**Hand-over after the visit: research airship with its mast truck**

The customer flies atmospheric and survey instruments for several institutes. They want a helium airship that flies by radio with nobody aboard, or with people at the instruments. They fit the instruments themselves, differently each season. We would build two a year.

**Flying**
- Useful load 1,400 kg, people and fuel included, at 800 m above sea level; 500 kg at 2,500 m.
- 90 km/h when needed; twelve hours at 70 km/h.
- At least six seats, two of them at controls.
- No runway. It must hold height when 500 kg too heavy or too light, and touch down at 0.8 m/s.
- 28 V on board, to suit the instruments.

**On the ground**
- Hangar door 16 m wide and 20 m high. The mooring circle has a radius of 60 m.
- It lives outdoors for weeks, in rain and frost, moored by the nose and free to swing. Gusts reach 25 m/s.
- While moored it draws 30 A of 28 V ground power, whichever way it points.
- The mast stands on the customer's flat-bed truck: 3.7 t, bed 3.4 x 2.2 m and 1.1 m above ground, wheelbase 3.77 m, track 1.82 m. The truck stays on the airfield.

**Money and our shop**
- Works cost should stay near 3 million euros for ship and mast, truck excluded. At two a year, dear tooling never pays back.
- We work in cloth, sheet and tube. Our cloth table cuts 4 m lengths, and tube comes in 6 m lengths.

---

**How much gas, and how much air**

Helium lifts about 1.04 kg/m³ at sea level. At 800 m the air has 0.925 of its sea-level density. An empty ship of 3,350 kg with 1,400 kg aboard needs 4,750 / (1.04 x 0.925) = 4,940 m³. I take 5,100 m³, which lifts 4,910 kg there and leaves 160 kg.

Helium expands on the climb, so air must leave the hull. For 2,500 m the air bags must give up 22% of the volume, 1,120 m³. Two ballonets of 620 m³ cover that, and the lift left over the empty ship is about 790 kg.

**A pressure hull that passes the door**

A rigid frame loses on weight. Sixteen 54 m longerons and fifteen rings, in box tube of 1.04 kg/m, weigh about 1.4 t, and I have 160 kg to spare. Gas pressure keeps the shape instead.

A 45 m hull of this volume would be 14.7 m thick and leave 0.65 m a side in the door. I choose 13.4 m diameter and 54 m length.

The hull has 48 gores in 16 rings, cut flat from coated polyester and heat-sealed. Panels are at most 3.85 m long, for the table. With 24 gores the flats would lie 58 mm inside the corners; with 48 it is 14 mm. The helium valves open at 720 Pa at the belly. Gas head adds about 140 Pa at the top, so the cloth carries 860 Pa x 6.68 m = 5.7 N/mm.

**Four fins in an X**

With an upright cross, the side fins would span 15.8 m in a 16 m door, and the lower fin would clear the ground by 2.6 m. Turned 45 degrees, the fins stay inside the hull's width and clear 4.8 m. The ship can then rock back about 11 degrees on its wheels, against 6.

Fins are welded aluminium spars and ribs under cloth, braced by wires. Each rudder turns in three split acetal bearings. A 4.5 kN linear actuator on a 190 mm horn gives at least 4,500 x 0.169 = 760 N m at full throw, where its lever has shrunk to 169 mm; 80 mm of travel each way gives 25 degrees.

**Thrust that points up and down**

Burning fuel makes the ship light, so thrust must also push down. Two 125 kW engines each turn a 1.98 m reversing propeller in a duct. An ideal duct gives 6.2 kN; I count on 4.6 kN. The pair holds 9.2 kN, or 940 kg. An open propeller of equal efficiency gives a fifth less and leaves the blades unguarded.

The whole power unit tilts, 110 degrees up and 90 down. Its weight moment is about 0.9 kN m: duct and propeller, 57 kg at 0.96 m, plus a 113 kg engine at about 0.3 m. A self-locking worm motor of 220 N m through 106:18 teeth gives about 1,250 N m after losses, 1,880 at peak.

A carbon duct needs a 2.3 m mould. I roll a hollow aluminium profile into two half rings and weld them to four 8 mm vanes. At 450 x 140 mm with 2 mm walls it is no stock section: whether a mill can press it and we can roll it has to be settled before release, or the duct must be built up from formed sheet. Thrust and gusts may close the tip gap by an estimated 7 mm, and a 2 m propeller would leave only 11. The blades are 10 mm shorter, so the gap is about 21 mm. That costs some thrust. Even if it took all that the duct gains, a fifth, the pair would still hold 750 kg.

**One swivel, three times**

The two tilt joints and the mast head share trunnion, housing and 90 x 140 x 24 ball bearings, so six sets a year are turned to one drawing. The tilt joint is a harder case than the mast head in a head wind. With the thrust down, weight and thrust make 7.5 kN, 466 mm from the nearer bearing; the bearings stand 156 mm apart. That bearing takes 7.5 x 622 / 156 = 30 kN, against about 50 kN static. The trunnion bends at 54 MPa.

**Hanging the gondola from cloth**

About 3 t of gondola, load and engines must not pull on one seam. Twenty-two webbing tabs hold the gondola's two rails. Above them, 14 steel cables run through the gas from lower to upper cloth curtains and share the load with the hull's top: 30 kN / 14 = 2.1 kN each, if even.

The gondola is S355 tube, bent or sawn and welded, with bonded 0.8 mm aluminium skins. Only the double-curved chin and cowl ends are glass cloth, laid over forms. The gondola has eight seats on screwed skids, so instruments can replace them, and three 200-litre ballast tanks under the floor.

One castoring leg takes the landing. With the air that moves along, the ship acts like 11 t; at 0.8 m/s that is 3.5 kJ. A 20 kN oleo with 457 mm of stroke absorbs about 6.4 kJ at 70% efficiency.

**Riding at the mast**

Head on, 25 m/s gives 383 Pa x 296 m² x 0.06 = 6.8 kN; for safety the 0.06 is half as much again as the drag coefficient I assume in flight. A steel probe on the nose locks into a socket with pitch and swivel joints. Sixteen battens spread its force into the cloth.

On its own wheels the truck tips at about 4 kN. Outrigger wheels 2.44 m from the centre raise that to 46.1 x 2.44 / 10.46 = 10.8 kN, with mast and ballast bags. Unguyed, the 219 x 6 mm tube would reach 300 MPa at its foot, so four guys hold its top. Two 4.4 m sections suit the tube stock.

**Bought parts, leads and hoses**

Engines, propellers, gear motors, actuators, fans, oleo, wheels and most electronics are bought; three control boards are made to our own design. Each engine has a 28 V generator. Fuel hose and engine loom pass through the hollow trunnion, so tilting only twists them. A 40 A slip ring brings ground power through the mast head. The tail harness runs outside the hull in a sleeve, where it can be reached. Pilot stick, radio and actuators share one CAN bus. One fault on it, or on the actuators' single power feed, would leave people aboard without steering. A fault on the bus would also take thrust and tilt from them, for the lever is read through the stick. Steering, thrust and tilt after a fault are therefore missed so far: a second bus and a second feed must run on their own route, and how stick, boards and actuators share the two has to be worked out.

**Building from the middle outward**

The gondola is finished first and hung in the two middle hull rings. Valves, fans and ballonets go in while the hull is open, and rings are sealed on toward both ends. Fins, battens and nose cone follow, then helium. For service, a power unit is drawn out of its bearings once its hose and loom, the encoder and the shaft nut are off. A tilt motor comes off with its pinion on. Nothing else holds the unit's 0.9 kN m, so the swivel is locked first. A threaded bush on the motor plate is shut in flight by an M16 screw of 30 mm. For service one of 50 mm with a red flag takes its place and reaches into one of 24 holes in the tilt gear, where it carries 0.9 / 0.17 = 5.3 kN. If the motor has failed between two holes, a hoist holds the duct until the screw is in.

**Check against the brief**

- 1,400 kg at 800 m: to be tested. The calculation leaves 160 kg, only 3% of the lift. The empty mass is an estimate still to be weighed, and any excess comes straight off this.
- 500 kg at 2,500 m: met by calculation, about 790 kg.
- 90 km/h: to be tested. With a drag coefficient of 0.04 and 60% propulsive efficiency it takes 189 of 250 kW.
- Twelve hours at 70 km/h: to be tested. On the same assumptions, at 0.3 kg/kWh, it needs about 445 litres; the tank holds 610.
- Six seats, two at controls: seats met, eight. The front two share one stick between them, and beside it one lever for thrust with a wheel for tilt. The controls are missed so far: stick and lever sit on the console, 0.9 m ahead of the seat backs and at least 0.5 m to the side, where nobody strapped in can reach them. They must move back to a stand between the two seats.
- Flight by radio: modem, navigation unit and control boards are aboard. The modem has two aerials under the gondola; the navigation unit's is on the roof and looks up through cloth and helium, which should hardly weaken its signals; to be tested.
- 500 kg heavy or light: to be tested. At the assumed thrust the pair holds 940 kg.
- Touchdown at 0.8 m/s: to be tested. When the ship is 500 kg heavy, its weight adds 4.9 kN x 0.457 m = 2.2 kJ, which leaves about a tenth of the oleo's 6.4 kJ.
- Door of 16 x 20 m: met, 13.5 m wide over the valves and 17.3 m high over the beacon.
- Mooring circle: met, 54.5 m of the 60 m radius.
- Gusts of 25 m/s: met by calculation head on, 6.8 kN against the 10.8 kN that tips the truck. A side gust before the ship has swung is missed so far. Square on, 383 Pa x 570 m² is 218 kN, and a twentieth of that at the mast tips the truck, so ground anchors must hold the outriggers; their load, and that of nose, mast head, mast and guys, has to be worked out.
- Ground power: met, 30 A through a 40 A ring; about 2 V is lost on the way.
- 28 V on board: met. An outlet box on the rack has four sockets for the instruments. They share 30 A, which is what the drive bus with 110 A and the essential bus with 60 A leave of 200 A.
- Weeks outdoors: sealed bearings, paint and a sealed tail box serve it; to be tested. Ballast in frost is missed so far, for the water would freeze: which antifreeze may be dumped, and how much of it the tanks need, has to be worked out.
- Truck: met. The outriggers are welded on and make it 5.1 m wide, so it is bound to the airfield.
- Cloth table and tube stock: met, the longest panel, a fin cover, is 3.92 m of 4 m, the longest tube 5.92 m of 6 m.
- Cost: not costed; the parts list must be priced before release, with any die for the duct. The shared swivel, rolled ducts, flat-cut cloth and bought drives serve it.

Two more weak spots remain. The rudders reach full throw only up to an estimated 80 km/h, and about 20 degrees at 90. Thrust and gusts may close the duct's tip gap by more than the estimated 7 of its 21 mm. Both need testing, but first it has to be worked out whether 20 degrees steer the ship at 90 km/h; if not, it needs stronger actuators. A blade that touches can shatter near people, so the duct's load test comes before the engines first run.

Not yet in the model that follows:
- holding up its release: ground anchors, second bus and power feed, stand for stick and lever between the front seats and, should they prove needed, a duct built up from sheet and stronger rudder actuators;
- to settle before the first frost: the antifreeze.

design.py (build123d, millimetres) builds the pieces and their assembly, and ends with product, the parts list, where each made piece names the folder of its shop programs. Its other words: bodies: what moves as one, the first standing still; joins: how the copies of a body hold; joints: a tree, each at 0 in the pose drawn; stops: copies that meet at the end of a range; loops: pins that close a linkage; couples: gears, screws, belts and cables; springs: their two ends; cables: drawn only; order: each copy with the way it comes from, and how far; show: about six seconds of the product at work; yearly: how many are made in a year; spec: the ratings, loads, sizes and flows of such a product; drives: what moves each axis; tools: tool points with their payload; balances: it walks, flies, swims or balances. Part 1 of 5:

FILE: design.py
"""Non-rigid helium airship, 54 m, moored to its mast truck. The mast is the z axis, +y is aft, +x is port."""

import math
from functools import cache

from build123d import *


# ---------------------------------------------------------------- envelope
AXIS_Z = 10460  # height of the hull's axis
HULL_R = 6680  # to the inside of the cloth
GORES = 48  # flat across, as cut: the stretch under pressure is left out
CLOTH = 1  # coated polyester of 500 g/m2 with its seam tapes
PANEL = 3850  # length of a panel, to suit the cutting table
WAIST_Y = 19400  # the parallel body begins here and is two panels long
BOW_STEPS = [(2320, -30.5), (3000, -20), (PANEL, -10.5), (PANEL, -6), (PANEL, 0), (PANEL, -7)]  # length and turn of each panel
STERN_STEPS = [(PANEL, -5.4), (PANEL, 0), (PANEL, -3), (PANEL, -2.5), (PANEL, -2.5), (PANEL, -2.5), (PANEL, -14.5), (1660, -39)]
MERIDIAN = [*BOW_STEPS, (PANEL, 0), (PANEL, 0), *STERN_STEPS]
FORE_PORT_RING, WAIST_RING, AFT_PORT_RING, FIN_RING = 4, 6, 9, 12  # places in the meridian
BAG_GORES, BAG_CLOTH = 16, 0.5  # two ballonets of 620 m3, drawn full
BAG_LINE = [(0, 4800), (PANEL / 2, 4800), (4225, 3800), (5925, 950)]  # from the middle to one end: along, out
CURTAIN_GORE, UPPER_CURTAIN, LOWER_CURTAIN = 2, (1800, 550), (900, 300)  # depth at a cable and between two
UPPER_CABLES, LOWER_CABLES, CABLE_LAND = (0, PANEL / 2, PANEL), (1200, 2525, PANEL), 120  # along a curtain panel
CURTAIN_T = 3 * CLOTH  # three plies of the hull's cloth
TAB_W, TAB_T, TAB_FOOT = 200, 2, 90  # webbing loops round the gondola's rails
TAB_YS = (19900, 20500, 21425, 22575, 23725, 24875, 25275, 26000, 26350, 26600, 26985)  # closer over the fuel tank and the outriggers

# Valves and fans
PORT_D, PORT_FLANGE_D, PORT_PCD, PORT_SCREWS = 500, 640, 600, 12
PORT_PITCH, HELIUM_Y = 1250, 22150
SEAT_T, CLAMP_T, FLAP_T, SPOKE_W, SPOKES = 6, 8, 3, 30, 4
SEAL_D, SEAL_W, SEAL_T, SEAL_SHUT = 515, 8, 4, 2.8  # soft EPDM foam, squeezed by 30%
THROAT_H, THROAT_T, BAG_RING_T = 130, 1.5, 3
DISH_D, DISH_H, DISH_T = 550, 60, 1.5
STEM_D, VALVE_LIFT, GUIDE_D, GUIDE_L, GUIDE_COLLAR = 16, 50, 24, 110, 4
SPRING_L = GUIDE_L + VALVE_LIFT
AIR_SPRING = {"wire": 3.2, "outer": 42, "active_coils": 18, "free_length": 295, "fitted_length": SPRING_L}  # 118 N, less the dish's weight: opens at 500 Pa
HELIUM_SPRING = AIR_SPRING | {"wire": 3.8, "active_coils": 20, "free_length": 260}  # 164 N: opens at 720 Pa at the belly, after the air valves and above what the fans give
FAN_D, FAN_H, FAN_PCD, FAN_SENSOR = 300, 160, 380, (228, 0)
FILL_GORES, FILL_D, FILL_BORE, FILL_H, FILL_SENSOR = 3, 60, 50, 90, (150, 0)  # the helium goes in so many gores to port of the belly

# Nose
BATTENS, BATTEN = 16, {"type": "box", "w": 40, "h": 60, "wall": 2, "r": 0}
BATTEN_LOOPS, LOOP_W, LOOP_FOOT = ((0, 900), (1, 300), (1, 2800)), 80, 50  # ring, and how far along it
CONE_T, CONE_FLAT_R, CONE_RIM_R, CONE_SEAT = 5, 115, 720, 160  # the cone lies on the battens this far along them
PROBE_D, PROBE_L, PROBE_FLANGE_D, PROBE_FLANGE_T, PROBE_PCD, PROBE_RING_T = 80, 240, 220, 16, 170, 12
LOCK_D, LOCK_AT, LOCK_STROKE, LOCK_THREAD, GROOVE_D, GROOVE_W = 16, 130, 20, (24, 1.5), 50, 18
RIVET_NUT_D, RIVET_NUT_HEAD = 9, 0.6

# ---------------------------------------------------------------- tail: x across a fin, y aft, z out from the hull's axis
FINS, FIRST_FIN = 4, 45
FIN_T, FIN_SWEEP, FIN_TIP_Y, FIN_TIP_Z, FIN_NOSE = 160, 36, 45400, 7900, 700
FIN_CLOTH, RIB_T, MID_RIB_T = 0.5, 3, 8
SPAR = {"type": "box", "w": 50, "h": FIN_T, "wall": 2, "r": 0}
EDGE_TUBE = {"type": "tube", "d": 80, "wall": 2}
ROOT_Y, POST_Y, NOTCH_Z, OUTER_RIB_Z = 43050, 46750, 5850, 6900
ROOT_TAB_YS, ROOT_TAB_W, ROOT_TAB_LEG = (44600, 45700, 47200, 48300), 400, 120  # they lace the fin's cloth to the hull
WIRE_GORES, WIRE_PATCH_D = 5, 400  # the bracing wires end on patches this far from the fin; their rings are left out
NOSE_RIB_SPANS = (-250, -1150, -2050, -2950)  # along the leading edge from its tip
HINGE_Y, RUDDER_CHORD, RUDDER_R, RUDDER_RIB_T = 48780, 1400, 72, 2
RUDDER_SHAFT = {"type": "tube", "d": 60, "wall": 4}
TRAILING_BAR = {"type": "box", "w": 20, "h": 20, "wall": 1.5, "r": 0}
RUDDER_ROOT_Z, RUDDER_ROOT_SLOPE, RUDDER_TIP_Z, NOTCH_TOP_Z = 3760, 14, 7850, 5920
BLOCK_W, BLOCK_T, BLOCK_H, CAP_H, STRAP_T, BLOCK_SCREWS, PAD_T, ROOT_BLOCK_Z = 130, 30, 75, 41, 4, 92, 12, 3675
HORN_R, ACTUATOR_L, ACTUATOR_STROKE, PIN_D = 190, 560, 160, 12  # the stroke turns a rudder 25 degrees each way
EYE_D, PIN_THREAD, PIN_THREAD_L, PIN_NECK, PIN_WASHER_T = 14, 10, 16, 3, 2  # the pins are shoulder screws to ISO 7379, in bushes to ISO 3547

# ---------------------------------------------------------------- gondola
KEEL_Z, SKIN, LAP = 1030, 0.8, 20
BOTTOM_W, BILGE_R, FLARE, FLANK, TUMBLE, SIDE = 500, 480, 7, 560, 9, 1455  # half section: flat, bilge, flank, knuckle, side
TUBE = {"type": "box", "w": 40, "h": 40, "wall": 2, "r": 4}
KEEL = {"type": "box", "w": 100, "h": 40, "wall": 2, "r": 4}
RAIL = {"type": "tube", "d": 50, "wall": 3}
BOW_Y, BAY = 19450, 1150  # the bow is round about this station
FRAME_YS = (BOW_Y + 20, *(20850 + BAY * k for k in range(5)))
STERN_RAKE, STERN_BEAM_Y, TANK_Y = 41, 27620, 26150
FLOOR_BEAM_Z, FLOOR_T, FLOOR_W, STRINGER_X, STERN_POST_X = 1500, 12, 1840, 330, 300
SEAT_X, SEAT_LEGS, SEAT_BOLT_YS, SKID_T, PILOT_Y = 570, 400, (-285, 435), 6, 20350
WATER_TANK, WATER_BOLTS, DUMP_X, DUMP_D, WATER_CAP_D = (560, 900), (480, 800), 150, 70, 100
GLASS_T, GLASS_LAP = 4, 15
CABIN_WINDOW, COCKPIT_WINDOW = (780, 690, 150, 140), (1220, 940, 90, 50)  # width, height, corner, sill above the waist
SCREEN_FROM, SCREEN_TO, CHIN_T = 5, 89.5, 3  # degrees from the bow
DOOR_T, DOORWAY, DOOR_SWING = 2, (900, 1330, 100, 50), 90  # on the port side
TANK_D, TANK_L, TANK_Z, TANK_T, TANK_END_T = 800, 1300, 2980, 2, 4  # 610 litres up to the fillers
LEG_BOX = {"type": "box", "w": 100, "h": 100, "wall": 5, "r": 10}
LEG_TOP_Z, LEG_PLATE, LEG_BOLTS, LEG_STROKE, LEG_TRAIL, WHEEL_D, WHEEL_W, AXLE_D = 2000, 180, 136, 457, 200, 446, 160, 38  # the axle suits the 1.5 inch bore of a 6.00-6 wheel
RACK, RACK_T, BOARD, BOARD_HOLES, BOARD_LIFT = (460, 1000), 8, (120, 80, 1.6), (110, 70), 10
CONSOLE_W, CONSOLE_T, CONSOLE_Y, CONSOLE_H, CONSOLE_PANEL = 900, 3, 19620, 600, 300

# ---------------------------------------------------------------- power units: the origin is on the tilt axis, in the middle of the cowl
UNIT_X, TILT_Y, TILT_Z, TILT_RANGE = 3000, 26650, 2480, (-90, 110)
STRUT = {"type": "tube", "d": 60, "wall": 4}
STRUT_YS, STRUT_PAD, STRUT_BOLTS, APEX_D, APEX_PCD = (25750, 27350), (220, 100, 15), 160, 380, 290
DUCT_Y = -725  # trailing edge
DUCT_SECTION = [(1030, 0), (1052, 0), (1095, 95), (1128, 190), (1146, 270), (1150, 340), (1143, 392), (1125, 428), (1100, 448), (1075, 450),
                (1050, 433), (1030, 400), (1016, 350), (1010, 290), (1010, 200), (1014, 120)]
DUCT_R, DUCT_T, VANE_T, VANE_CHORD = 1080, 2, 8, 120
PROP_Y, PROP_R, BLADES, PROP_FLANGE_Y, PROP_PCD, PITCH_RANGE = -965, 990, 3, -850, 180, (-35, 10)  # the tips stay 21 mm from the duct
BLADE_ROWS = [(130, 60, 48, 58), (300, 150, 30, 44), (520, 180, 20, 30), (760, 160, 13, 21), (PROP_R - 2, 100, 7, 16)]  # radius, chord, thickness, angle
BLADE_SECTION = [(-0.5, 0), (0, -0.5), (0.42, -0.3), (0.5, 0.1), (0.25, 0.5), (-0.1, 0.42)]  # of chord and thickness
COWL_L, COWL_T, COWL_DROP = 1000, 1, 160
COWL = (700, 1000, 330)  # width, height, corner
BOWL_R, BOWL_L, LAMINATE = 300, 245, 1.5  # chin, bowl and tail are glass cloth laid over a form; its resin is left out
COWL_TAIL = [(0, *COWL, -COWL_DROP), (330, 640, 890, 300, -140), (660, 450, 580, 210, -80), (920, 190, 220, 85, -45)]  # aft, width, height, corner, middle
BULKHEAD_Y, BULKHEAD_T, CHEEK_X, CHEEK_T, OUTER_CHEEK_T, DECK_T = 485, 10, 250, 20, 8, 3
MOUNT_YS, MOUNT_Z, MOUNT_D, MOUNT_L, MOUNT_GAP = (-380, 160), -40, 50, 46, 4  # bushes of 0.6 kN/mm: the engine runs above their resonance
EXHAUST_X, EXHAUST_Y, EXHAUST_D, EXHAUST_HOLE = 140, 150, 50, 130  # under the cowl

BOSS_L, FLANGE_D, FLANGE_T, FLANGE_PCD, PILOT_D, WAY_D = 120, 170, 16, 136, 70, 50
JOURNAL_D, COLLAR_D, STUB_D, BEARING_D, BEARING_W = 90, 104, 80, 140, 24  # 6018-2RS
HOUSING_Z, HOUSING_L, HOUSING_D, HOUSING_PCD, END_T, TOP_T, END_BORE, NUT_T = 64, 180, 196, 170, 12, 20, 128, 16
MODULE, GEAR_TEETH, PINION_TEETH, GEAR_W, GEAR_WEB, BACKLASH = 4, 106, 18, 30, 10, 0.2
MOTOR_SHAFT_D, MOTOR_KEY, MOTOR_FLANGE_T, GUARD_T, GUARD_L, GUARD_GAP = 28, (8, 17.3), 8, 1.5, 70, 3  # key DIN 6885 8 x 7
MOTOR_HOLES = [(x, y) for x in (-45, 45) for y in (-110, 80)]
SENSOR_R, SENSOR_SCREWS = 86, 30
TILT_LOCK_R, TILT_LOCKS, LOCK_BUSH_D, LOCK_BUSH_L = 170, 24, 40, 24  # for service a screw M16x50 locks the gear

# ---------------------------------------------------------------- mast and truck: x is the truck's forward
TRUCK_TURN, BED_Z = 146, 1100
MAST = {"type": "tube", "d": 219, "wall": 6}
MAST_FLANGE_D, MAST_FLANGE_T, MAST_PCD, MAST_BOLTS, GUY_R = 340, 25, 286, 6, 152
PITCH_PIN_D, CAST_OFF = 20, 8000  # the ship is clear of the mast at this distance
PITCH_DROP, PITCH_UP, FORK_H, FORK_BASE_T, LUG_T, FORK_T = 140, 30, 90, 20, 20, 15
FORK_GAP = LUG_T + 2  # room for the lug's plate as rolled, and for its paint
SOCKET_D, SOCKET_L, BELL_D = 120, 185, 170
AXLE_XS, TRACK, TYRE_D, TYRE_W = (1950, -1820), 1820, 1090, 320  # GAZ-3308
JACK_XS, JACK_Y, JACK_TOP, JACK_WHEEL_D, JACK_AXLE_D = (2820, -3170), 2300, 1550, 600, 45
JACK_BEAM = {"type": "box", "w": 100, "h": 160, "wall": 12, "r": 24}
JACK_BOX = {"type": "box", "w": 100, "h": 100, "wall": 4, "r": 8}
JACK_BEAM_Z, JACK_WHEEL_W = 800, 180
BAG, BAG_X = (400, 900, 230), -2150

# Screws: thread, head across, and the clearance hole; nuts: across flats, high. A screw without a lock nut is set in thread locker.
HEAD_D = {3: 5.5, 4: 7, 5: 8.5, 6: 10, 8: 13, 10: 16, 12: 18, 16: 24, 20: 30}
CLEAR = {3: 3.4, 4: 4.5, 5: 5.5, 6: 6.6, 8: 9, 10: 11, 12: 13.5, 16: 17.5, 20: 22}
NUTS = {5: (8, 4.7, 6.2), 8: (13, 6.8, 9.2), 10: (16, 8.4, 11.4), 16: (24, 14.8, 19.6), 20: (30, 18, 24)}
PITCHES = {3: 0.5, 4: 0.7, 5: 0.8, 6: 1, 8: 1.25, 10: 1.5, 12: 1.75, 16: 2, 20: 2.5}

# ---------------------------------------------------------------- drawing aids
UP = (Align.CENTER, Align.CENTER, Align.MIN)
DOWN = (Align.CENTER, Align.CENTER, Align.MAX)
CUT = Mode.SUBTRACT


def sin(degrees):
    return math.sin(math.radians(degrees))


def cos(degrees):
    return math.cos(math.radians(degrees))


def tan(degrees):
    return math.tan(math.radians(degrees))


def arc(radius, turn):
    """A step of a run: an arc that turns left (+) or right (-)."""
    return radius * math.radians(abs(turn)), turn


def ahead(spot, length, turn=0, left=0):
    """A spot is (u, v, heading). This is the spot one step further on, and so far to its left."""
    u, v, heading = spot
    chord = 2 * length / math.radians(turn) * sin(turn / 2) if turn else length
    end = heading + turn
    return u + chord * cos(heading + turn / 2) - left * sin(end), v + chord * sin(heading + turn / 2) + left * cos(end), end


def spots(start, steps):
    """A run is a first spot and steps of (length, turn): straights and arcs, each tangent to the last."""
    found = [start]
    for step in steps:
        found.append(ahead(found[-1], *step))
    return found


def edges_of(run, left=0):
    """The edges of a run, or of its parallel."""
    edges = []
    for spot, (length, turn) in zip(spots(*run), run[1]):
        a, b, c = (Vector(ahead(spot, length * f, turn * f, left)[:2]) for f in (0, 0.5, 1))
        edges.append(Edge.make_three_point_arc(a, b, c) if turn else Edge.make_line(a, c))
    return edges


def band(run, near, far):
    """The strip between two parallels of a run: the section of a rolled sheet."""
    one, other = edges_of(run, near), edges_of(run, far)
    return Face(Wire([*one, *other, Edge.make_line(one[0] @ 0, other[0] @ 0), Edge.make_line(one[-1] @ 1, other[-1] @ 1)]))


def closed(run, left, *corners):
    """The area that a run's parallel and some corners enclose."""
    edges = edges_of(run, left)
    path = [edges[-1] @ 1, *map(Vector, corners), edges[0] @ 0]
    return Face(Wire([*edges, *(Edge.make_line(a, b) for a, b in zip(path, path[1:]))]))


def rolled(run, thickness, x0, x1):
    """A sheet that follows a run in the YZ plane, on its left, from x0 to x1."""
    with BuildPart() as sheet:
        extrude(Plane.YZ.offset(x0) * band(run, 0, thickness), amount=x1 - x0, dir=(1, 0, 0))
    return sheet.part


def turned(profile):
    """A body of revolution about Z, from corners (radius, z)."""
    with BuildPart() as part:
        with BuildSketch(Plane.XZ):
            Polygon(*profile, align=None)
        revolve(axis=Axis.Z)
    return part.part


def ring_of(count, radius, first=0):
    return [(radius * cos(first + 360 * k / count), radius * sin(first + 360 * k / count)) for k in range(count)]


def grid(wide, long):
    return [(i * wide / 2, j * long / 2) for i in (-1, 1) for j in (-1, 1)]


def on_face(spots_xy, z=0, under=False):
    """Places for screws or holes in a face; under: they go in from below."""
    return [Pos(x, y, z) * Rot(180 * under, 0, 0) for x, y in spots_xy]


def frame_at(origin, z, x=None):
    """The place whose z axis (and x axis) point these ways."""
    return Location(Plane(origin, x_dir=x, z_dir=z))


def point(place, *local):
    return (place * Pos(*local)).position


def way(place, *local):
    return point(place, *local) - place.position


def both_sides(place, flip=1):
    """A place and its image to starboard, for a piece that is symmetric about its XZ plane (flip=-1: its XY plane)."""
    image = lambda v: Vector(-v.X, v.Y, v.Z)
    return [place, frame_at(image(place.position), image(way(place, 0, 0, flip)), image(way(place, 1, 0, 0)))]


def outline_of(section):
    """A stock section as a sketch."""
    with BuildSketch() as sketch:
        if section.get("r"):
            RectangleRounded(section["w"], section["h"], section["r"])
            RectangleRounded(section["w"] - 2 * section["wall"], section["h"] - 2 * section["wall"], section["r"] - section["wall"], mode=CUT)
        elif section["type"] == "box":
            Rectangle(section["w"], section["h"])
            Rectangle(section["w"] - 2 * section["wall"], section["h"] - 2 * section["wall"], mode=CUT)
        else:
            Circle(section["d"] / 2)
            if "wall" in section:
                Circle(section["d"] / 2 - section["wall"], mode=CUT)
    return sketch.sketch


class Member:
    """A length of stock from a to b, its width along across. Its ends lie square to the two normals, or to itself."""

    def __init__(self, section, a, b, across, start=None, end=None):
        along = (Vector(b) - Vector(a)).normalized()
        wide = (Vector(across) - along * along.dot(Vector(across))).normalized()
        self.section, self.length, self.place = section, (Vector(b) - Vector(a)).length, frame_at(a, along, wide)
        self.cuts = [[-math.degrees(math.atan(side.dot(Vector(n)) / along.dot(Vector(n)))) if n else 0 for side in (wide, along.cross(wide))] for n in (start, end)]  # mitre, bevel


def length_of(section, length):
    return Member(section, (0, 0, 0), (0, 0, length), (1, 0, 0))


def sawn(member):
    with BuildPart() as bar:
        extrude(Pos(0, 0, -200) * outline_of(member.section), amount=member.length + 400)
        for z, (mitre, bevel), keep in zip((0, member.length), member.cuts, (Keep.TOP, Keep.BOTTOM)):
            split(bisect_by=Plane((0, 0, z), z_dir=(-tan(mitre), -tan(bevel), 1)), keep=keep)
    return bar.part


def bent(run, left, section):
    """A box tube whose centre line lies to the left of a run in the YZ plane."""
    y, z, heading = ahead(run[0], 0, 0, left)
    with BuildPart() as tube:
        sweep(frame_at((0, y, z), (0, cos(heading), sin(heading)), (0, -sin(heading), cos(heading))) * outline_of(section), Plane.YZ * Wire(edges_of(run, left)))
    return tube.part


def bent_ends(run, left):
    """Places on both ends of such a tube, z outward."""
    ends = [ahead(spot, 0, 0, left) for spot in (run[0], spots(*run)[-1])]
    return [frame_at((0, y, z), (0, out * cos(heading), out * sin(heading)), (0, -sin(heading), cos(heading))) for (y, z, heading), out in zip(ends, (-1, 1))]


def plug(section):
    """For the end of a box tube; its ribs are left out."""
    wide, high = (section[side] - 2 * section["wall"] for side in "wh")
    with BuildPart() as part:
        Box(section["w"], section["h"], 3, align=UP)
        Box(wide, high, 12, align=DOWN)
        Box(wide - 4, high - 4, 12, align=DOWN, mode=CUT)
    return part.part


def plate(sketch, thickness):
    """A flat piece, half of it on each side of the XY plane."""
    with BuildPart() as flat:
        extrude(sketch, amount=thickness / 2, both=True)
    return flat.part


def panel(corners, thickness):
    with BuildSketch() as outline:
        Polygon(*corners, align=None)
    return plate(outline.sketch, thickness)


def holed_plate(wide, long, corner, thickness, *holes):
    """Each set of holes is (diameter, centres)."""
    with BuildSketch() as outline:
        RectangleRounded(wide, long, corner)
        for d, centres in holes:
            with Locations(*centres):
                Circle(d / 2, mode=CUT)
    return plate(outline.sketch, thickness)


def round_face(d):
    with BuildSketch() as face:
        Circle(d / 2)
    return face.sketch


def disc(outer, inner, thickness, *circles):
    """A round plate; each circle of holes is (count, circle's diameter, hole's diameter, first angle)."""
    with BuildSketch() as outline:
        Circle(outer / 2)
        Circle(inner / 2, mode=CUT)
        for count, across, d, first in circles:
            with PolarLocations(across / 2, count, first):
                Circle(d / 2, mode=CUT)
    return plate(outline.sketch, thickness)


def drilled(part, places, d, depth):
    """Holes down the z axes of the places; a blind one ends flat."""
    with BuildPart() as piece:
        add(part)
        with Locations(*places):
            Cylinder(d / 2, depth, align=DOWN, mode=CUT)
    return piece.part


def tapped_in(part, places, d, depth):
    """Blind threads down the z axes of the places, each with the run-out of its tap drill."""
    core = (d - PITCHES[d]) / 2
    floor = depth + 3 * PITCHES[d]
    with BuildPart() as piece:
        add(part)
        with Locations(*places):
            add(turned([(0, 0), (d / 2, 0), (d / 2, -depth), (core, -depth), (core, -floor), (0, -floor - core / tan(59))]), mode=CUT)
    return piece.part


@cache
def make_screw(d, length):
    """ISO 4762."""
    tip = 0.05 * d
    with BuildPart() as screw:
        add(turned([(0, -length), (d / 2 - tip, -length), (d / 2, tip - length), (d / 2, 0), (HEAD_D[d] / 2, 0), (HEAD_D[d] / 2, 0.9 * d), (HEAD_D[d] / 2 - 0.09 * d, d), (0, d)]))
        with BuildSketch(Plane.XY.offset(d)):
            RegularPolygon(0.41 * d, 6, major_radius=False)
        extrude(amount=-0.55 * d, mode=CUT)
    return screw.part


@cache
def make_nut(d):
    """ISO 7040."""
    across, hexagon, high = NUTS[d]
    with BuildPart() as nut:
        with BuildSketch():
            RegularPolygon(across / 2, 6, major_radius=False)
        extrude(amount=hexagon)
        Cylinder(0.45 * across, high, align=UP)
        Cylinder(d / 2, high, align=UP, mode=CUT)
    return nut.part


# ---------------------------------------------------------------- envelope
BOW_END = spots((WAIST_Y, HULL_R, 180), [(length, -turn) for length, turn in BOW_STEPS[::-1]])[-1]
RINGS = spots((BOW_END[0], BOW_END[1], BOW_END[2] - 180), MERIDIAN)  # where each ring of panels begins
GORE_ANGLE, BELLY = 360 / GORES, GORES // 2
PORT_STATIONS = [PANEL / 2 + PORT_PITCH * k for k in (-1, 0, 1)]  # valve, fan, valve


def ring_run(ring):
    return RINGS[ring], MERIDIAN[ring:ring + 1]


def on_panel(ring, along, out=CLOTH):
    """A place on the top gore: z outward, y aft."""
    length, turn = MERIDIAN[ring]
    y, r, heading = ahead(RINGS[ring], along, turn * along / length, out)
    return Pos(0, y, r) * Rot(heading, 0, 0)


def hull_spot(y, out=CLOTH):
    """Radius and slope of the hull at a station."""
    ring = max(k for k in range(len(MERIDIAN)) if RINGS[k][0] <= y)
    (length, turn), along = MERIDIAN[ring], 0
    for _ in range(12):
        spot = ahead(RINGS[ring], along, turn * along / length, out)
        along += (y - spot[0]) / cos(spot[2])
    return spot[1:]


@cache
def gore_panel(ring):
    """One panel of one gore. Its edges butt on its neighbours' and are heat-sealed under tapes."""
    high = HULL_R + 100
    with BuildPart() as cloth:
        add(rolled(ring_run(ring), CLOTH, -high * tan(GORE_ANGLE / 2), high * tan(GORE_ANGLE / 2)))
        with BuildSketch(Plane.XZ):
            Polygon((0, 0), (high * tan(GORE_ANGLE / 2), high), (-high * tan(GORE_ANGLE / 2), high), align=None)
        extrude(amount=-RINGS[-1][0] - 100, mode=Mode.INTERSECT)
    return cloth.part


def port_panel(ring, stations):
    with BuildPart() as cloth:
        add(gore_panel(ring))
        with Locations(*[on_panel(ring, along) for along in stations]):
            Cylinder(PORT_D / 2, 10, mode=CUT)
            with PolarLocations(PORT_PCD / 2, PORT_SCREWS):
                Cylinder(CLEAR[6] / 2, 10, mode=CUT)
    return cloth.part


def make_bow_panel_1():
    return gore_panel(0)


def make_bow_panel_2():
    return gore_panel(1)


def make_bow_panel_3():
    return gore_panel(2)


def make_bow_panel_4():
    return gore_panel(3)


def make_bow_panel_5():
    return gore_panel(4)


def make_bow_panel_6():
    return gore_panel(5)


def make_waist_panel():
    return gore_panel(6)


def make_stern_panel_1():
    return gore_panel(8)


def make_stern_panel_2():
    return gore_panel(9)


def make_stern_panel_3():
    return gore_panel(10)


def make_stern_panel_4():
    return gore_panel(11)


def make_stern_panel_5():
    return gore_panel(12)


def make_stern_panel_6():
    return gore_panel(13)


def make_stern_panel_7():
    return gore_panel(14)


def make_stern_panel_8():
    return gore_panel(15)


def make_fore_port_panel():
    return port_panel(FORE_PORT_RING, PORT_STATIONS)


def make_aft_port_panel():
    return port_panel(AFT_PORT_RING, PORT_STATIONS)


def make_helium_port_panel():
    return port_panel(WAIST_RING, [HELIUM_Y - WAIST_Y])


def end_patch(radius, sides, thickness):
    return panel(ring_of(sides, radius / cos(180 / sides), 180 / sides), thickness)


def make_bow_patch():
    return end_patch(RINGS[0][1], GORES, CLOTH)


def make_stern_patch():
    return end_patch(RINGS[-1][1], GORES, CLOTH)


def bag_panel(a, b):
    """A ballonet's panel between two points of its line; y runs along the gore."""
    slant, near, far = math.dist(a, b), a[1] * tan(180 / BAG_GORES), b[1] * tan(180 / BAG_GORES)
    return panel([(-near, 0), (near, 0), (far, slant), (-far, slant)], BAG_CLOTH)


def make_ballonet_barrel():
    return bag_panel((-BAG_LINE[1][0], BAG_LINE[1][1]), BAG_LINE[1])


def make_ballonet_floor():
    with BuildPart() as cloth:
        add(make_ballonet_barrel())
        with Locations(*[(0, along) for along in PORT_STATIONS]):
            Cylinder(PORT_D / 2, 10, mode=CUT)
    return cloth.part


def make_ballonet_shoulder():
    return bag_panel(*BAG_LINE[1:3])


def make_ballonet_cone():
    return bag_panel(*BAG_LINE[2:4])


def make_ballonet_end():
    return end_patch(BAG_LINE[-1][1], BAG_GORES, BAG_CLOTH)


def curtain(cables, depths, rise=None):
    """A load curtain: x runs along its seam, y toward the cables, and the edge arches between them. With rise the seam follows the hull's taper and the curtain runs out."""
    deep, shallow = depths
    with BuildSketch() as outline:
        with BuildLine():
            for x in cables:
                Line((max(x - CABLE_LAND, 0), deep), (min(x + CABLE_LAND, PANEL), deep))
            for a, b in zip(cables, cables[1:]):
                ThreePointArc((a + CABLE_LAND, deep), ((a + b) / 2, shallow), (b - CABLE_LAND, deep))
            if rise:
                end = (rise[-1][0], rise[-1][1] + CABLE_LAND)
                ThreePointArc(*rise)
                RadiusArc((CABLE_LAND, deep), end, 1.4 * PANEL)
                Line(end, rise[-1])
                Line(rise[0], (0, deep))
            elif cables[0]:
                RadiusArc((cables[0] - CABLE_LAND, deep), (0, CABLE_LAND), -PANEL / 2)
                Polyline((0, CABLE_LAND), (0, 0), (PANEL, 0), (PANEL, deep))
            else:
                Polyline((0, deep), (0, 0), (PANEL, 0), (PANEL, deep))
        make_face()
    return plate(outline.sketch, CURTAIN_T)


CURTAIN_LEAN = (CURTAIN_GORE - 1) * GORE_ANGLE / 2  # upper and lower curtains lie in one plane


def curtain_run_out(turn):
    seam = [ahead((0, 0, 0), PANEL * f, -turn * f) for f in (0, 0.5, 1)]
    return curtain((0,), UPPER_CURTAIN, [(x, y / cos(CURTAIN_GORE * GORE_ANGLE - CURTAIN_LEAN)) for x, y, _ in seam])


def make_upper_curtain():
    return curtain(UPPER_CABLES, UPPER_CURTAIN)


def make_fore_curtain():
    return curtain_run_out(BOW_STEPS[-1][1])


def make_aft_curtain():
    return curtain_run_out(STERN_STEPS[0][1])


def make_lower_curtain():
    return curtain(LOWER_CABLES, LOWER_CURTAIN)


def make_wire_patch():
    return plate(round_face(WIRE_PATCH_D), CLOTH)


def make_beacon():
    with BuildPart() as lamp:
        Cylinder(110, 12, align=UP)
        Cylinder(55, 130, align=UP)
        chamfer(lamp.edges().sort_by(Axis.Z)[-1], 25)
    return lamp.part


def make_tail_junction_box():
    with BuildPart() as box:
        with BuildSketch():
            RectangleRounded(260, 320, 60)
        extrude(amount=200)
        chamfer(box.edges().group_by(Axis.Z)[-1], 30)
    return box.part


# ---------------------------------------------------------------- valves and fans
def spoked_plate(mouth, bore, *circles):
    with BuildSketch() as windows:
        Circle(mouth / 2)
        Circle(45, mode=CUT)
        with PolarLocations(0, SPOKES // 2, angular_range=180):
            Rectangle(PORT_D, SPOKE_W, mode=CUT)
        fillet(windows.vertices(), 8)
    with BuildPart() as seat:
        add(disc(PORT_FLANGE_D, bore, SEAT_T, (PORT_SCREWS, PORT_PCD, CLEAR[6], 0), *circles))
        extrude(windows.sketch, amount=SEAT_T, both=True, mode=CUT)
    return seat.part


def make_valve_seat():
    return spoked_plate(PORT_D - 10, GUIDE_D)


def make_fan_plate():
    return spoked_plate(FAN_D, 6, (4, FAN_PCD, 6, 45), (1, 2 * FAN_SENSOR[0], 12, 0))


def make_filling_plate():
    return disc(PORT_FLANGE_D, FILL_D + 0.2, SEAT_T, (PORT_SCREWS, PORT_PCD, CLEAR[6], 0), (1, 2 * FILL_SENSOR[0], 12, 0))


def make_filling_coupling():
    """With its cap on. The poppet, which the hose opens, is left out."""
    r, bore, cap = FILL_D / 2, FILL_BORE / 2, FILL_H - 25
    return turned([(bore, -SEAT_T), (r, -SEAT_T), (r, 0), (r + 10, 0), (r + 10, 5), (r, 8), (r, cap), (r + 6, cap), (r + 6, FILL_H), (0, FILL_H), (0, FILL_H - 5), (bore, FILL_H - 5)])


def make_clamp_ring():
    return disc(PORT_FLANGE_D, PORT_D, CLAMP_T, (PORT_SCREWS, PORT_PCD, 6, 0))


def make_ballonet_ring():
    return disc(PORT_PCD, PORT_D, BAG_RING_T)


def make_valve_seal():
    return disc(SEAL_D + SEAL_W, SEAL_D - SEAL_W, SEAL_T)


def make_fan_flap():
    """Held at its middle: the fan lifts its rim, and the ballonet's air presses it shut."""
    return disc(FAN_D + 40, CLEAR[6], FLAP_T)


def make_pressure_sensor():
    """Its port opens into a ballonet's throat, beside the flap, or into the helium."""
    return turned([(2, -SEAT_T), (6, -SEAT_T), (6, 0), (14, 0), (14, 55), (6, 60), (6, 75), (0, 75), (0, 10), (2, 10)])


BONDED_SEALS, BONDED_T = {6: 11, 8: 14}, 1  # by thread: across; they shut the screw holes of ports and dishes


def make_bonded_seal(d):
    return turned([(d / 2 + 0.35, 0), (BONDED_SEALS[d] / 2, 0), (BONDED_SEALS[d] / 2, BONDED_T), (d / 2 + 0.35, BONDED_T)])


THROAT_RUN = ((0, -PORT_D / 2 - 12, 0), [arc(PORT_D / 2 + 12, 359.8)])


def make_throat():
    return rolled(THROAT_RUN, THROAT_T, 0, THROAT_H)


DISH_SLOPE, DISH_FLAT, DISH_BEND = 18, 50, 10
DISH_RUN = ((CLEAR[8] / 2, 0, 0), [(DISH_FLAT, 0), arc(DISH_BEND, DISH_SLOPE), ((DISH_H - 2 * DISH_BEND * (1 - cos(DISH_SLOPE))) / sin(DISH_SLOPE), 0), arc(DISH_BEND, -DISH_SLOPE)])
DISH_RUN[1].append((DISH_D / 2 - spots(*DISH_RUN)[-1][0], 0))


def spun(run, thickness):
    """A shell about Z whose inside is the run."""
    with BuildPart() as shell:
        revolve(Plane.XZ * band(run, 0, -thickness), Axis.Z)
    return shell.part


def make_valve_dish():
    return spun(DISH_RUN, DISH_T)


STEM = length_of({"type": "round", "d": STEM_D}, SEAT_T + SEAL_SHUT + DISH_H + GUIDE_COLLAR + SPRING_L)
STEM_THREAD = 18


def ends_of(member):
    return [Rot(180, 0, 0), Pos(0, 0, member.length)]


def make_valve_stem():
    return tapped_in(sawn(STEM), ends_of(STEM), 8, STEM_THREAD)


GUIDE_END = GUIDE_COLLAR + GUIDE_L
GUIDE_PROFILE = ([(GUIDE_D / 2 - 0.5, -SEAT_T - 1), (GUIDE_D / 2 + 0.04, -SEAT_T), (GUIDE_D / 2 + 0.04, 0), (GUIDE_D, 0), (GUIDE_D, GUIDE_COLLAR), (STEM_D, GUIDE_COLLAR), (STEM_D, GUIDE_END - 1), (STEM_D - 1, GUIDE_END)],
                 [(STEM_D / 2 + 0.05, -SEAT_T - 1), (STEM_D / 2 + 0.05, GUIDE_END)])  # the spring holds its collar against the seat


def lathed(profile):
    """A turned piece from its outside and its bore, both listed upward."""
    return turned(profile[0] + profile[1][::-1])


def make_valve_guide():
    return lathed(GUIDE_PROFILE)


def coil(spring):
    outer, inner = spring["outer"] / 2, spring["outer"] / 2 - spring["wire"]
    return turned([(inner, 0), (outer, 0), (outer, SPRING_L), (inner, SPRING_L)])


def make_air_spring():
    return coil(AIR_SPRING)


def make_helium_spring():
    return coil(HELIUM_SPRING)


WASHER_D, WASHER_T, COVER_WASHER_T = 50, 3, 1.5


def make_cover_washer():
    return disc(24, CLEAR[6], COVER_WASHER_T)


def make_end_washer():
    return disc(WASHER_D, CLEAR[8], WASHER_T)


def make_fan_frame():
    with BuildPart() as frame:
        add(turned([(FAN_D / 2, 0), (FAN_PCD / 2 + 15, 0), (FAN_PCD / 2 + 15, 4), (FAN_D / 2 + 4, 4), (FAN_D / 2 + 4, FAN_H - 20), (FAN_D / 2 + 20, FAN_H), (FAN_D / 2 + 16, FAN_H), (FAN_D / 2, FAN_H - 18)]))
        with Locations((0, 0, 10)):
            Cylinder(45, 80, align=UP)
            with PolarLocations(0, 2, angular_range=180):
                Box(FAN_D + 2, 5, 50, align=UP)
        with Locations((0, 0, 50)):
            Cylinder(6, 40, align=UP, mode=CUT)
        with PolarLocations(FAN_PCD / 2, 4, 45):
            Cylinder(CLEAR[6] / 2, 20, mode=CUT)
    return frame.part


def make_fan_impeller():
    with BuildPart() as wheel:
        add(turned([(0, 50), (5.97, 50), (5.97, 90.5), (50, 90.5), (50, 135), (25, 150), (0, 150)]))
        with Locations(*[Rot(0, 0, 360 * k / 7) * Pos(FAN_D / 4 + 18, 0, 115) * Rot(35, 0, 0) for k in range(7)]):
            Box(FAN_D / 2 - 50, 60, 3)
    return wheel.part


# ---------------------------------------------------------------- nose
BATTEN_RUN = (RINGS[0], MERIDIAN[:2])
CONE_SPOT = ahead(RINGS[0], CONE_SEAT, MERIDIAN[0][1] * CONE_SEAT / MERIDIAN[0][0], CLOTH + BATTEN["w"] + RIVET_NUT_HEAD + 0.02)
CONE_SLOPE, CONE_BEND = 90 - CONE_SPOT[2], 30
CONE_RUN = ((PROBE_D / 4, 0, 0), [(CONE_FLAT_R - PROBE_D / 4, 0), arc(CONE_BEND, CONE_SLOPE), ((CONE_RIM_R - CONE_FLAT_R) / cos(CONE_SLOPE), 0)])
CONE_SCREW_Z = (CONE_SPOT[1] - CONE_FLAT_R - CONE_BEND * tan(CONE_SLOPE / 2)) * tan(CONE_SLOPE)
CONE_Y = CONE_SPOT[0] - CONE_SCREW_Z
CONE_SCREWS = [Rot(0, 0, 360 * k / BATTENS) * frame_at((CONE_SPOT[1], 0, CONE_SCREW_Z), (sin(CONE_SLOPE), 0, -cos(CONE_SLOPE))) * Pos(0, 0, CONE_T) for k in range(BATTENS)]
PROBE_SCREWS = ring_of(6, PROBE_PCD / 2)
BATTEN_HOLE = on_panel(0, CONE_SEAT, CLOTH + BATTEN["w"])


def make_batten():
    return drilled(bent(BATTEN_RUN, CLOTH + BATTEN["w"] / 2, BATTEN), [BATTEN_HOLE * Pos(0, 0, 1)], RIVET_NUT_D, 10)


def make_batten_plug():
    return plug(BATTEN)


LOOP_FOLD = 2
LOOP_WALL = (BATTEN["w"] - LOOP_FOLD - 2 * CLOTH + 0.3, 0)
LOOP_RUN = ((-BATTEN["h"] / 2 - LOOP_FOLD - CLOTH - LOOP_FOOT, 0, 0),
            [(LOOP_FOOT, 0), arc(LOOP_FOLD + CLOTH, 90), LOOP_WALL, arc(CLOTH, -90), (BATTEN["h"] - 2 * CLOTH, 0), arc(CLOTH, -90), LOOP_WALL, arc(LOOP_FOLD + CLOTH, 90), (LOOP_FOOT, 0)])


def make_batten_loop():
    return rolled(LOOP_RUN, CLOTH, -LOOP_W / 2, LOOP_W / 2)


def make_nose_cone():
    cone = drilled(spun(CONE_RUN, CONE_T), [at * Pos(0, 0, 1) for at in CONE_SCREWS], CLEAR[6], 10)
    return drilled(cone, [Pos(x, y, 1) for x, y in PROBE_SCREWS], CLEAR[10], 10)


def make_rivet_nut():
    """The collar that folds behind the wall is left out."""
    r = RIVET_NUT_D / 2
    return turned([(3, -13.9), (r, -13.9), (r, 0), (4.95, 0), (4.95, RIVET_NUT_HEAD), (3.6, RIVET_NUT_HEAD), (3.6, -7.4), (3, -7.4)])


PROBE_PROFILE = ([(PROBE_FLANGE_D / 2 - 1, 0), (PROBE_FLANGE_D / 2, 1), (PROBE_FLANGE_D / 2, PROBE_FLANGE_T - 1), (PROBE_FLANGE_D / 2 - 1, PROBE_FLANGE_T), (PROBE_D / 2 + 3, PROBE_FLANGE_T),
                  (PROBE_D / 2 - 0.15, PROBE_FLANGE_T + 3), (PROBE_D / 2 - 0.15, PROBE_L - 35), (PROBE_D / 2 - 15, PROBE_L)], [(WAY_D / 4, 0), (WAY_D / 4, PROBE_L)])  # hollow for a nose rope


def cross_hole(z, across):
    return frame_at((across / 2, 0, z), (1, 0, 0))


def make_probe():
    """The lock drops into its groove however the ship is rolled."""
    with BuildPart() as probe:
        add(lathed(PROBE_PROFILE))
        with BuildSketch(Plane.XY.offset(LOCK_AT)):
            Circle(PROBE_D)
            Circle(GROOVE_D / 2, mode=CUT)
        extrude(amount=GROOVE_W / 2, both=True, mode=CUT)
    return drilled(probe.part, on_face(PROBE_SCREWS, PROBE_FLANGE_T), CLEAR[10], PROBE_FLANGE_T)


def make_probe_ring():
    return disc(PROBE_FLANGE_D, PROBE_D, PROBE_RING_T, (len(PROBE_SCREWS), PROBE_PCD, 10, 0))


# ---------------------------------------------------------------- fins
SPAR_W = SPAR["w"]
SPAR_Y = HINGE_Y - BLOCK_H - PAD_T  # the rear spar's aft face
ROOT_TOP = CLOTH + SPAR_W
UNDER_TIP = FIN_TIP_Z - RIB_T
ROOT_START = (ROOT_Y, *hull_spot(ROOT_Y, 0))
ROOT_R = PANEL / math.radians(-MERIDIAN[FIN_RING][1])
ROOT_RUN = (ROOT_START, [arc(ROOT_R, hull_spot(SPAR_Y + 10, 0)[1] - ROOT_START[2])])


def swept(chord, z):
    """(y, z) on the line that lies so far behind the leading edge."""
    return FIN_TIP_Y + chord / cos(FIN_SWEEP) - (FIN_TIP_Z - z) * tan(FIN_SWEEP), z


def root_at(y, out=ROOT_TOP):
    return y, hull_spot(y, out)[0]


def swept_root(chord, out=ROOT_TOP):
    y = ROOT_Y
    for _ in range(12):
        y = swept(chord, root_at(y, out)[1])[0]
    return root_at(y, out)


def fin_member(section, foot, top):
    slope = hull_spot(foot[0], ROOT_TOP)[1]
    return Member(section, (0, *foot), (0, *top), (0, 1, 0), (0, -sin(slope), cos(slope)), (0, 0, 1))


EDGE_R = EDGE_TUBE["d"] / 2
LEADING_EDGE = fin_member(EDGE_TUBE, swept_root(EDGE_R), swept(EDGE_R, UNDER_TIP))
FRONT_SPAR = fin_member(SPAR, swept_root(FIN_NOSE + SPAR_W / 2), swept(FIN_NOSE + SPAR_W / 2, UNDER_TIP))
REAR_SPAR = fin_member(SPAR, root_at(SPAR_Y - SPAR_W / 2), (SPAR_Y - SPAR_W / 2, UNDER_TIP))
FIN_POST = fin_member(SPAR, root_at(POST_Y), (POST_Y, NOTCH_Z - MID_RIB_T / 2))
EAR_Y = HINGE_Y - ACTUATOR_L


def make_root_rail():
    return bent(ROOT_RUN, CLOTH + SPAR_W / 2, SPAR)


def make_root_plug():
    return plug(SPAR)


def make_leading_edge():
    return sawn(LEADING_EDGE)


def make_front_spar():
    return sawn(FRONT_SPAR)


def make_rear_spar():
    return sawn(REAR_SPAR)


def make_fin_post():
    return sawn(FIN_POST)


def fin_rib(z, thickness, ear=False):
    """Beside an ear the web stays whole."""
    front, back, slots = swept(FIN_NOSE + SPAR_W, z + thickness / 2)[0], SPAR_Y - SPAR_W, 6
    pitch = (back - front) / slots
    with BuildSketch() as outline:
        with Locations((0, (front + back) / 2)):
            Rectangle(FIN_T, back - front)
        with Locations(*[(0, front + pitch * (k + 0.5)) for k in range(slots - 1 if ear else slots)]):
            SlotOverall(pitch - 90, FIN_T - 60, rotation=90, mode=CUT)
        if ear:
            Polygon((-FIN_T / 2, EAR_Y + 40), (-HORN_R, EAR_Y + 20), (-HORN_R, EAR_Y - 20), (-FIN_T / 2, EAR_Y - 160), align=None)
            with Locations((-HORN_R, EAR_Y)):
                Circle(20)
                Circle(EYE_D / 2, mode=CUT)
    return plate(outline.sketch, thickness)


def make_mid_rib():
    return fin_rib(NOTCH_Z, MID_RIB_T, ear=True)


def make_outer_rib():
    return fin_rib(OUTER_RIB_Z, RIB_T)


def make_tip_rib():
    nose, shoulder = swept(EDGE_R, FIN_TIP_Z)[0], swept(FIN_NOSE, FIN_TIP_Z)[0]
    with BuildSketch() as outline:
        with BuildLine():
            Polyline((EDGE_R, nose), (FIN_T / 2, shoulder), (FIN_T / 2, SPAR_Y), (-FIN_T / 2, SPAR_Y), (-FIN_T / 2, shoulder), (-EDGE_R, nose))
            ThreePointArc((-EDGE_R, nose), (0, swept(0, FIN_TIP_Z)[0] - 3), (EDGE_R, nose))
        make_face()
    return plate(outline.sketch, RIB_T)


NOSE_WEDGE = math.degrees(math.atan2(FIN_T / 2 - EDGE_R, FIN_NOSE - EDGE_R))


def make_nose_rib():
    start = EDGE_R * 1.6
    half = EDGE_R + (start - EDGE_R) * tan(NOSE_WEDGE)
    with BuildSketch() as outline:
        Polygon((-half, start), (half, start), (FIN_T / 2, FIN_NOSE), (-FIN_T / 2, FIN_NOSE), align=None)
        with Locations((0, EDGE_R)):
            Circle(EDGE_R + 0.1, mode=CUT)
        with Locations((0, 0.58 * FIN_NOSE)):
            SlotOverall(0.66 * FIN_NOSE, 56, rotation=90, mode=CUT)
    return plate(outline.sketch, RIB_T)


def nose_cover(front, back):
    """Corners are (y, z) at the edge tube and at the front spar. In the piece x runs aft and y along the leading edge."""
    laid = lambda y, z: (((y - FIN_TIP_Y) * cos(FIN_SWEEP) - (z - FIN_TIP_Z) * sin(FIN_SWEEP) - EDGE_R) / cos(NOSE_WEDGE), (y - FIN_TIP_Y) * sin(FIN_SWEEP) + (z - FIN_TIP_Z) * cos(FIN_SWEEP))
    return panel([laid(*corner) for corner in (front[0], back[0], back[1], front[1])], FIN_CLOTH)


def make_inner_nose_cover():
    return nose_cover(*[(swept_root(chord, ROOT_TOP + 2), swept(chord, NOTCH_Z)) for chord in (EDGE_R, FIN_NOSE)])


def make_outer_nose_cover():
    return nose_cover(*[(swept(chord, NOTCH_Z), swept(chord, UNDER_TIP - 0.2)) for chord in (EDGE_R, FIN_NOSE)])


def side_cover(corners):
    """A fin's side cloth, x aft and y outward, slit for the actuator's ear."""
    with BuildSketch() as outline:
        Polygon(*corners, align=None)
        with Locations((EAR_Y - 60, NOTCH_Z)):
            Rectangle(210, MID_RIB_T + 4, mode=CUT)
    return plate(outline.sketch, FIN_CLOTH)


def make_root_fore_cover():
    return side_cover([swept_root(FIN_NOSE, 10), root_at(POST_Y, 10), (POST_Y, NOTCH_Z), swept(FIN_NOSE, NOTCH_Z)])


def make_root_aft_cover():
    return side_cover([root_at(POST_Y, 10), root_at(SPAR_Y, 10), (SPAR_Y, NOTCH_Z), (POST_Y, NOTCH_Z)])


def make_middle_cover():
    return side_cover([swept(FIN_NOSE, NOTCH_Z), (SPAR_Y, NOTCH_Z), (SPAR_Y, OUTER_RIB_Z), swept(FIN_NOSE, OUTER_RIB_Z)])


def make_tip_cover():
    return side_cover([swept(FIN_NOSE, OUTER_RIB_Z), (SPAR_Y, OUTER_RIB_Z), (SPAR_Y, FIN_TIP_Z), swept(FIN_NOSE, FIN_TIP_Z)])


ROOT_TAB_RUN = ((FIN_T / 2 + FIN_CLOTH, ROOT_TAB_LEG + 5, 270), [(ROOT_TAB_LEG, 0), arc(5, 90), (ROOT_TAB_LEG - 50, 0)])


def make_root_tab():
    return rolled(ROOT_TAB_RUN, CLOTH, -ROOT_TAB_W / 2, ROOT_TAB_W / 2)


# ---------------------------------------------------------------- rudders: the origin is on the hinge line
HINGE_PLAY = 0.5
SHAFT_R = RUDDER_SHAFT["d"] / 2
MID_BLOCK_Z = NOTCH_Z - MID_RIB_T / 2 - HINGE_PLAY - BLOCK_T / 2  # the horn above it and a rib below keep the rudder from sliding
BLOCK_ZS = (ROOT_BLOCK_Z, MID_BLOCK_Z, RUDDER_TIP_Z + 3 + BLOCK_T / 2)
NOTCH_FOOT_Z = MID_BLOCK_Z - BLOCK_T / 2 - HINGE_PLAY
RUDDER_RIB_ZS = [*(NOTCH_FOOT_Z - RUDDER_RIB_T / 2 - 700 * k for k in (2, 1, 0)), NOTCH_TOP_Z + RUDDER_RIB_T / 2, (NOTCH_TOP_Z + RUDDER_TIP_Z) / 2, RUDDER_TIP_Z - RUDDER_RIB_T / 2]
HEEL_Z = RUDDER_ROOT_Z - RUDDER_CHORD * tan(RUDDER_ROOT_SLOPE)
TRAIL_W = TRAILING_BAR["w"]
RUDDER_WEDGE = math.degrees(math.atan2(RUDDER_R - TRAIL_W / 2, RUDDER_CHORD))
TORQUE_TUBE = Member(RUDDER_SHAFT, (0, 0, BLOCK_ZS[0] - BLOCK_T / 2 - 3), (0, 0, BLOCK_ZS[-1] + BLOCK_T / 2 + 3), (1, 0, 0))
INNER_TRAIL, OUTER_TRAIL = (Member(TRAILING_BAR, (0, RUDDER_CHORD + TRAIL_W / 2, a), (0, RUDDER_CHORD + TRAIL_W / 2, b), (1, 0, 0)) for a, b in ((HEEL_Z - 10, NOTCH_FOOT_Z), (NOTCH_TOP_Z, RUDDER_TIP_Z)))


def make_torque_tube():
    return sawn(TORQUE_TUBE)


TUBE_CAP_T = 2


def make_torque_tube_cap():
    return plate(round_face(RUDDER_SHAFT["d"]), TUBE_CAP_T)


def make_inner_trailing_bar():
    return sawn(INNER_TRAIL)


def make_outer_trailing_bar():
    return sawn(OUTER_TRAIL)


def make_bar_plug():
    return plug(TRAILING_BAR)

def rudder_rib(slope):
    lap = RUDDER_RIB_T / 2 * tan(slope)
    long = RUDDER_CHORD / cos(slope) - lap
    with BuildSketch() as outline:
        with BuildLine():
            Polyline((RUDDER_R, 0), (TRAIL_W / 2, long), (-TRAIL_W / 2, long), (-RUDDER_R, 0))
            ThreePointArc((-RUDDER_R, 0), (0, -RUDDER_R), (RUDDER_R, 0))
        make_face()
        if slope:
            SlotCenterToCenter(2 * (SHAFT_R / cos(slope) - SHAFT_R + lap), 2 * SHAFT_R + 0.2, rotation=90, mode=CUT)
        else:
            Circle(SHAFT_R + 0.1, mode=CUT)
        for k in range(1, 6):
            with Locations((0, k * long / 8)):
                Circle(RUDDER_R - 20 - k * 8, mode=CUT)
    return plate(outline.sketch, RUDDER_RIB_T)


def make_rudder_rib():
    return rudder_rib(0)


def make_rudder_root_rib():
    return rudder_rib(RUDDER_ROOT_SLOPE)


def make_inner_rudder_cover():
    long = RUDDER_CHORD / cos(RUDDER_WEDGE)
    return panel([(0, RUDDER_ROOT_Z - 2), (long, HEEL_Z - 2), (long, NOTCH_FOOT_Z), (0, NOTCH_FOOT_Z)], FIN_CLOTH)


def make_outer_rudder_cover():
    long = RUDDER_CHORD / cos(RUDDER_WEDGE)
    return panel([(0, NOTCH_TOP_Z), (long, NOTCH_TOP_Z), (long, RUDDER_TIP_Z), (0, RUDDER_TIP_Z)], FIN_CLOTH)


def make_horn():
    with BuildSketch() as outline:
        Circle(55)
        Polygon((0, 55), (-HORN_R, 20), (-HORN_R, -20), (0, -55), align=None)
        Circle(SHAFT_R + 0.1, mode=CUT)
        with Locations((-HORN_R, 0)):
            Circle(20)
            Circle(EYE_D / 2, mode=CUT)
    return plate(outline.sketch, MID_RIB_T)


def make_hinge_pad():
    """It reaches both side walls of the spar."""
    return holed_plate(FIN_T, BLOCK_T + 30, 5, PAD_T, (10, [(side * BLOCK_SCREWS / 2, 0) for side in (-1, 1)]))


BLOCK_BORE = 2 * SHAFT_R + 0.4


def block_holes(high):
    return [frame_at((side * BLOCK_SCREWS / 2, high, 0), (0, 1, 0)) for side in (-1, 1)]


def half_bearing(high):
    with BuildPart() as half:
        Box(BLOCK_W, high, BLOCK_T, align=(Align.CENTER, Align.MIN, Align.CENTER))
        Cylinder(BLOCK_BORE / 2, BLOCK_T, mode=CUT)
    return drilled(half.part, block_holes(high), CLEAR[10], high)


def make_hinge_block():
    return half_bearing(BLOCK_H)


def make_hinge_cap():
    return half_bearing(CAP_H)


def make_hinge_strap():
    """It spreads the screws' load over the cap."""
    return holed_plate(BLOCK_W, BLOCK_T, 3, STRAP_T, (CLEAR[10], [(side * BLOCK_SCREWS / 2, 0) for side in (-1, 1)]))


CLEVIS_W, BARREL_FROM, BARREL_L, ROD_D, ROD_NUT_D, ROD_NUT_L = 30, 120, 290, 30, 42, 30  # the rod's nut meets the ends of its chamber


def clevis(heading):
    """A fork on the pin at the origin; its shank runs along y."""
    with BuildPart() as fork:
        with BuildSketch():
            Circle(16)
            with Locations((0, heading * 25)):
                Rectangle(32, 50)
            Circle(PIN_D / 2 + 0.05, mode=CUT)
        extrude(amount=CLEVIS_W / 2, both=True)
        Box(40, 76, MID_RIB_T + 0.4, mode=CUT)
    return fork.part


def make_actuator_case():
    with BuildPart() as case:
        add(clevis(1))
        with BuildSketch(Plane.XZ.offset(-50)):
            with Locations((-35, 0)):
                RectangleRounded(150, 76, 30)
        extrude(amount=50 - BARREL_FROM)
        with BuildSketch(Plane.XZ.offset(-BARREL_FROM)):
            Circle(28)
            Circle(ROD_D / 2 + 0.05, mode=CUT)
        extrude(amount=-BARREL_L)
        with BuildSketch(Plane.XZ.offset(-BARREL_FROM)):
            Circle(ROD_NUT_D / 2 + 0.05)
        extrude(amount=-ROD_NUT_L - ACTUATOR_STROKE, mode=CUT)
        with BuildSketch(Plane.XZ.offset(-BARREL_FROM)):
            with Locations((-72, 0)):
                Circle(36)
        extrude(amount=-170)
    return case.part


def make_eye_bush():
    """Its joint is left out."""
    r, bore, end = EYE_D / 2, PIN_D / 2 + 0.025, MID_RIB_T / 2
    return turned([(bore, -end), (r - 0.2, -end), (r, 0.6 - end), (r, end - 0.6), (r - 0.2, end), (bore, end)])


def make_actuator_pin():
    """The shoulder stands on the origin."""
    r, thread, head = PIN_D / 2, PIN_THREAD / 2, CLEVIS_W + 8
    with BuildPart() as pin:
        add(turned([(0, -PIN_THREAD_L), (thread - 0.9, -PIN_THREAD_L), (thread, 0.9 - PIN_THREAD_L), (thread, -PIN_NECK), (thread - 1, -PIN_NECK), (thread - 1, 0),
                    (r - 0.4, 0), (r, 0.4), (r, CLEVIS_W), (9, CLEVIS_W), (9, head - 0.7), (8.3, head), (0, head)]))
        with BuildSketch(Plane.XY.offset(head)):
            RegularPolygon(3, 6, major_radius=False)
        extrude(amount=-4.9, mode=CUT)
    return pin.part


def make_pin_washer():
    """ISO 7089."""
    return turned([(5.25, 0), (10, 0), (10, PIN_WASHER_T), (5.25, PIN_WASHER_T)])


def rudder_angle(travel):
    """For the rod so far out of its middle."""
    base = math.hypot(HORN_R, ACTUATOR_L)
    corner = math.acos((base ** 2 + HORN_R ** 2 - (ACTUATOR_L + travel) ** 2) / (2 * base * HORN_R))
    return round(math.degrees(math.acos(HORN_R / base) - corner), 2)


def make_actuator_rod():
    end = ACTUATOR_L - BARREL_FROM - ACTUATOR_STROKE / 2
    with BuildPart() as rod:
        add(clevis(-1))
        with BuildSketch(Plane.XZ.offset(50)):
            Circle(ROD_D / 2)
        extrude(amount=end - 50)
        with BuildSketch(Plane.XZ.offset(end)):
            Circle(ROD_NUT_D / 2)
        extrude(amount=-ROD_NUT_L)
    return rod.part


# ---------------------------------------------------------------- gondola frame, welded from steel tube
SECTION = ((0, KEEL_Z, 0), [(BOTTOM_W, 0), arc(BILGE_R, 90 - FLARE), (FLANK, 0), arc(BILGE_R, FLARE + TUMBLE), (LAP, 0)])
BILGE_TOP, FLANK_TOP, KNUCKLE, WAIST = spots(*SECTION)[2:]
TUBE_W, KEEL_W, RAIL_R = TUBE["w"], KEEL["w"], RAIL["d"] / 2
MIDDLE, INSIDE = SKIN + TUBE_W / 2, SKIN + TUBE_W  # of the frames, from the outer skin
CAP_T = 4  # a cap closes each frame and carries the rail
FRAME_RUN = ((KEEL_W / 2, KEEL_Z, 0), [(BOTTOM_W - KEEL_W / 2, 0), *SECTION[1][1:-1], (LAP + SIDE - CAP_T, 0)])
EAVE_UP = SIDE - 6 - TUBE_W / 2  # the upper longerons leave room for the tabs under the rail
RAIL_X, RAIL_Z, _ = ahead(WAIST, SIDE + RAIL_R, 0, SKIN + RAIL_R)
ROOF_Z = ahead(WAIST, EAVE_UP + TUBE_W / 2, 0, INSIDE)[1]
BILGE_Z, STERN_Y = KEEL_Z + SKIN, FRAME_YS[-1] + TUBE_W / 2
LEG_Y = STERN_Y - LEG_BOX["w"] / 2
FLOOR_Z = FLOOR_BEAM_Z + TUBE_W / 2
PLATE_T, COLUMN_CAP_T, BLOCK_GAP = 15, 8, SIDE - EAVE_UP - TUBE_W / 2
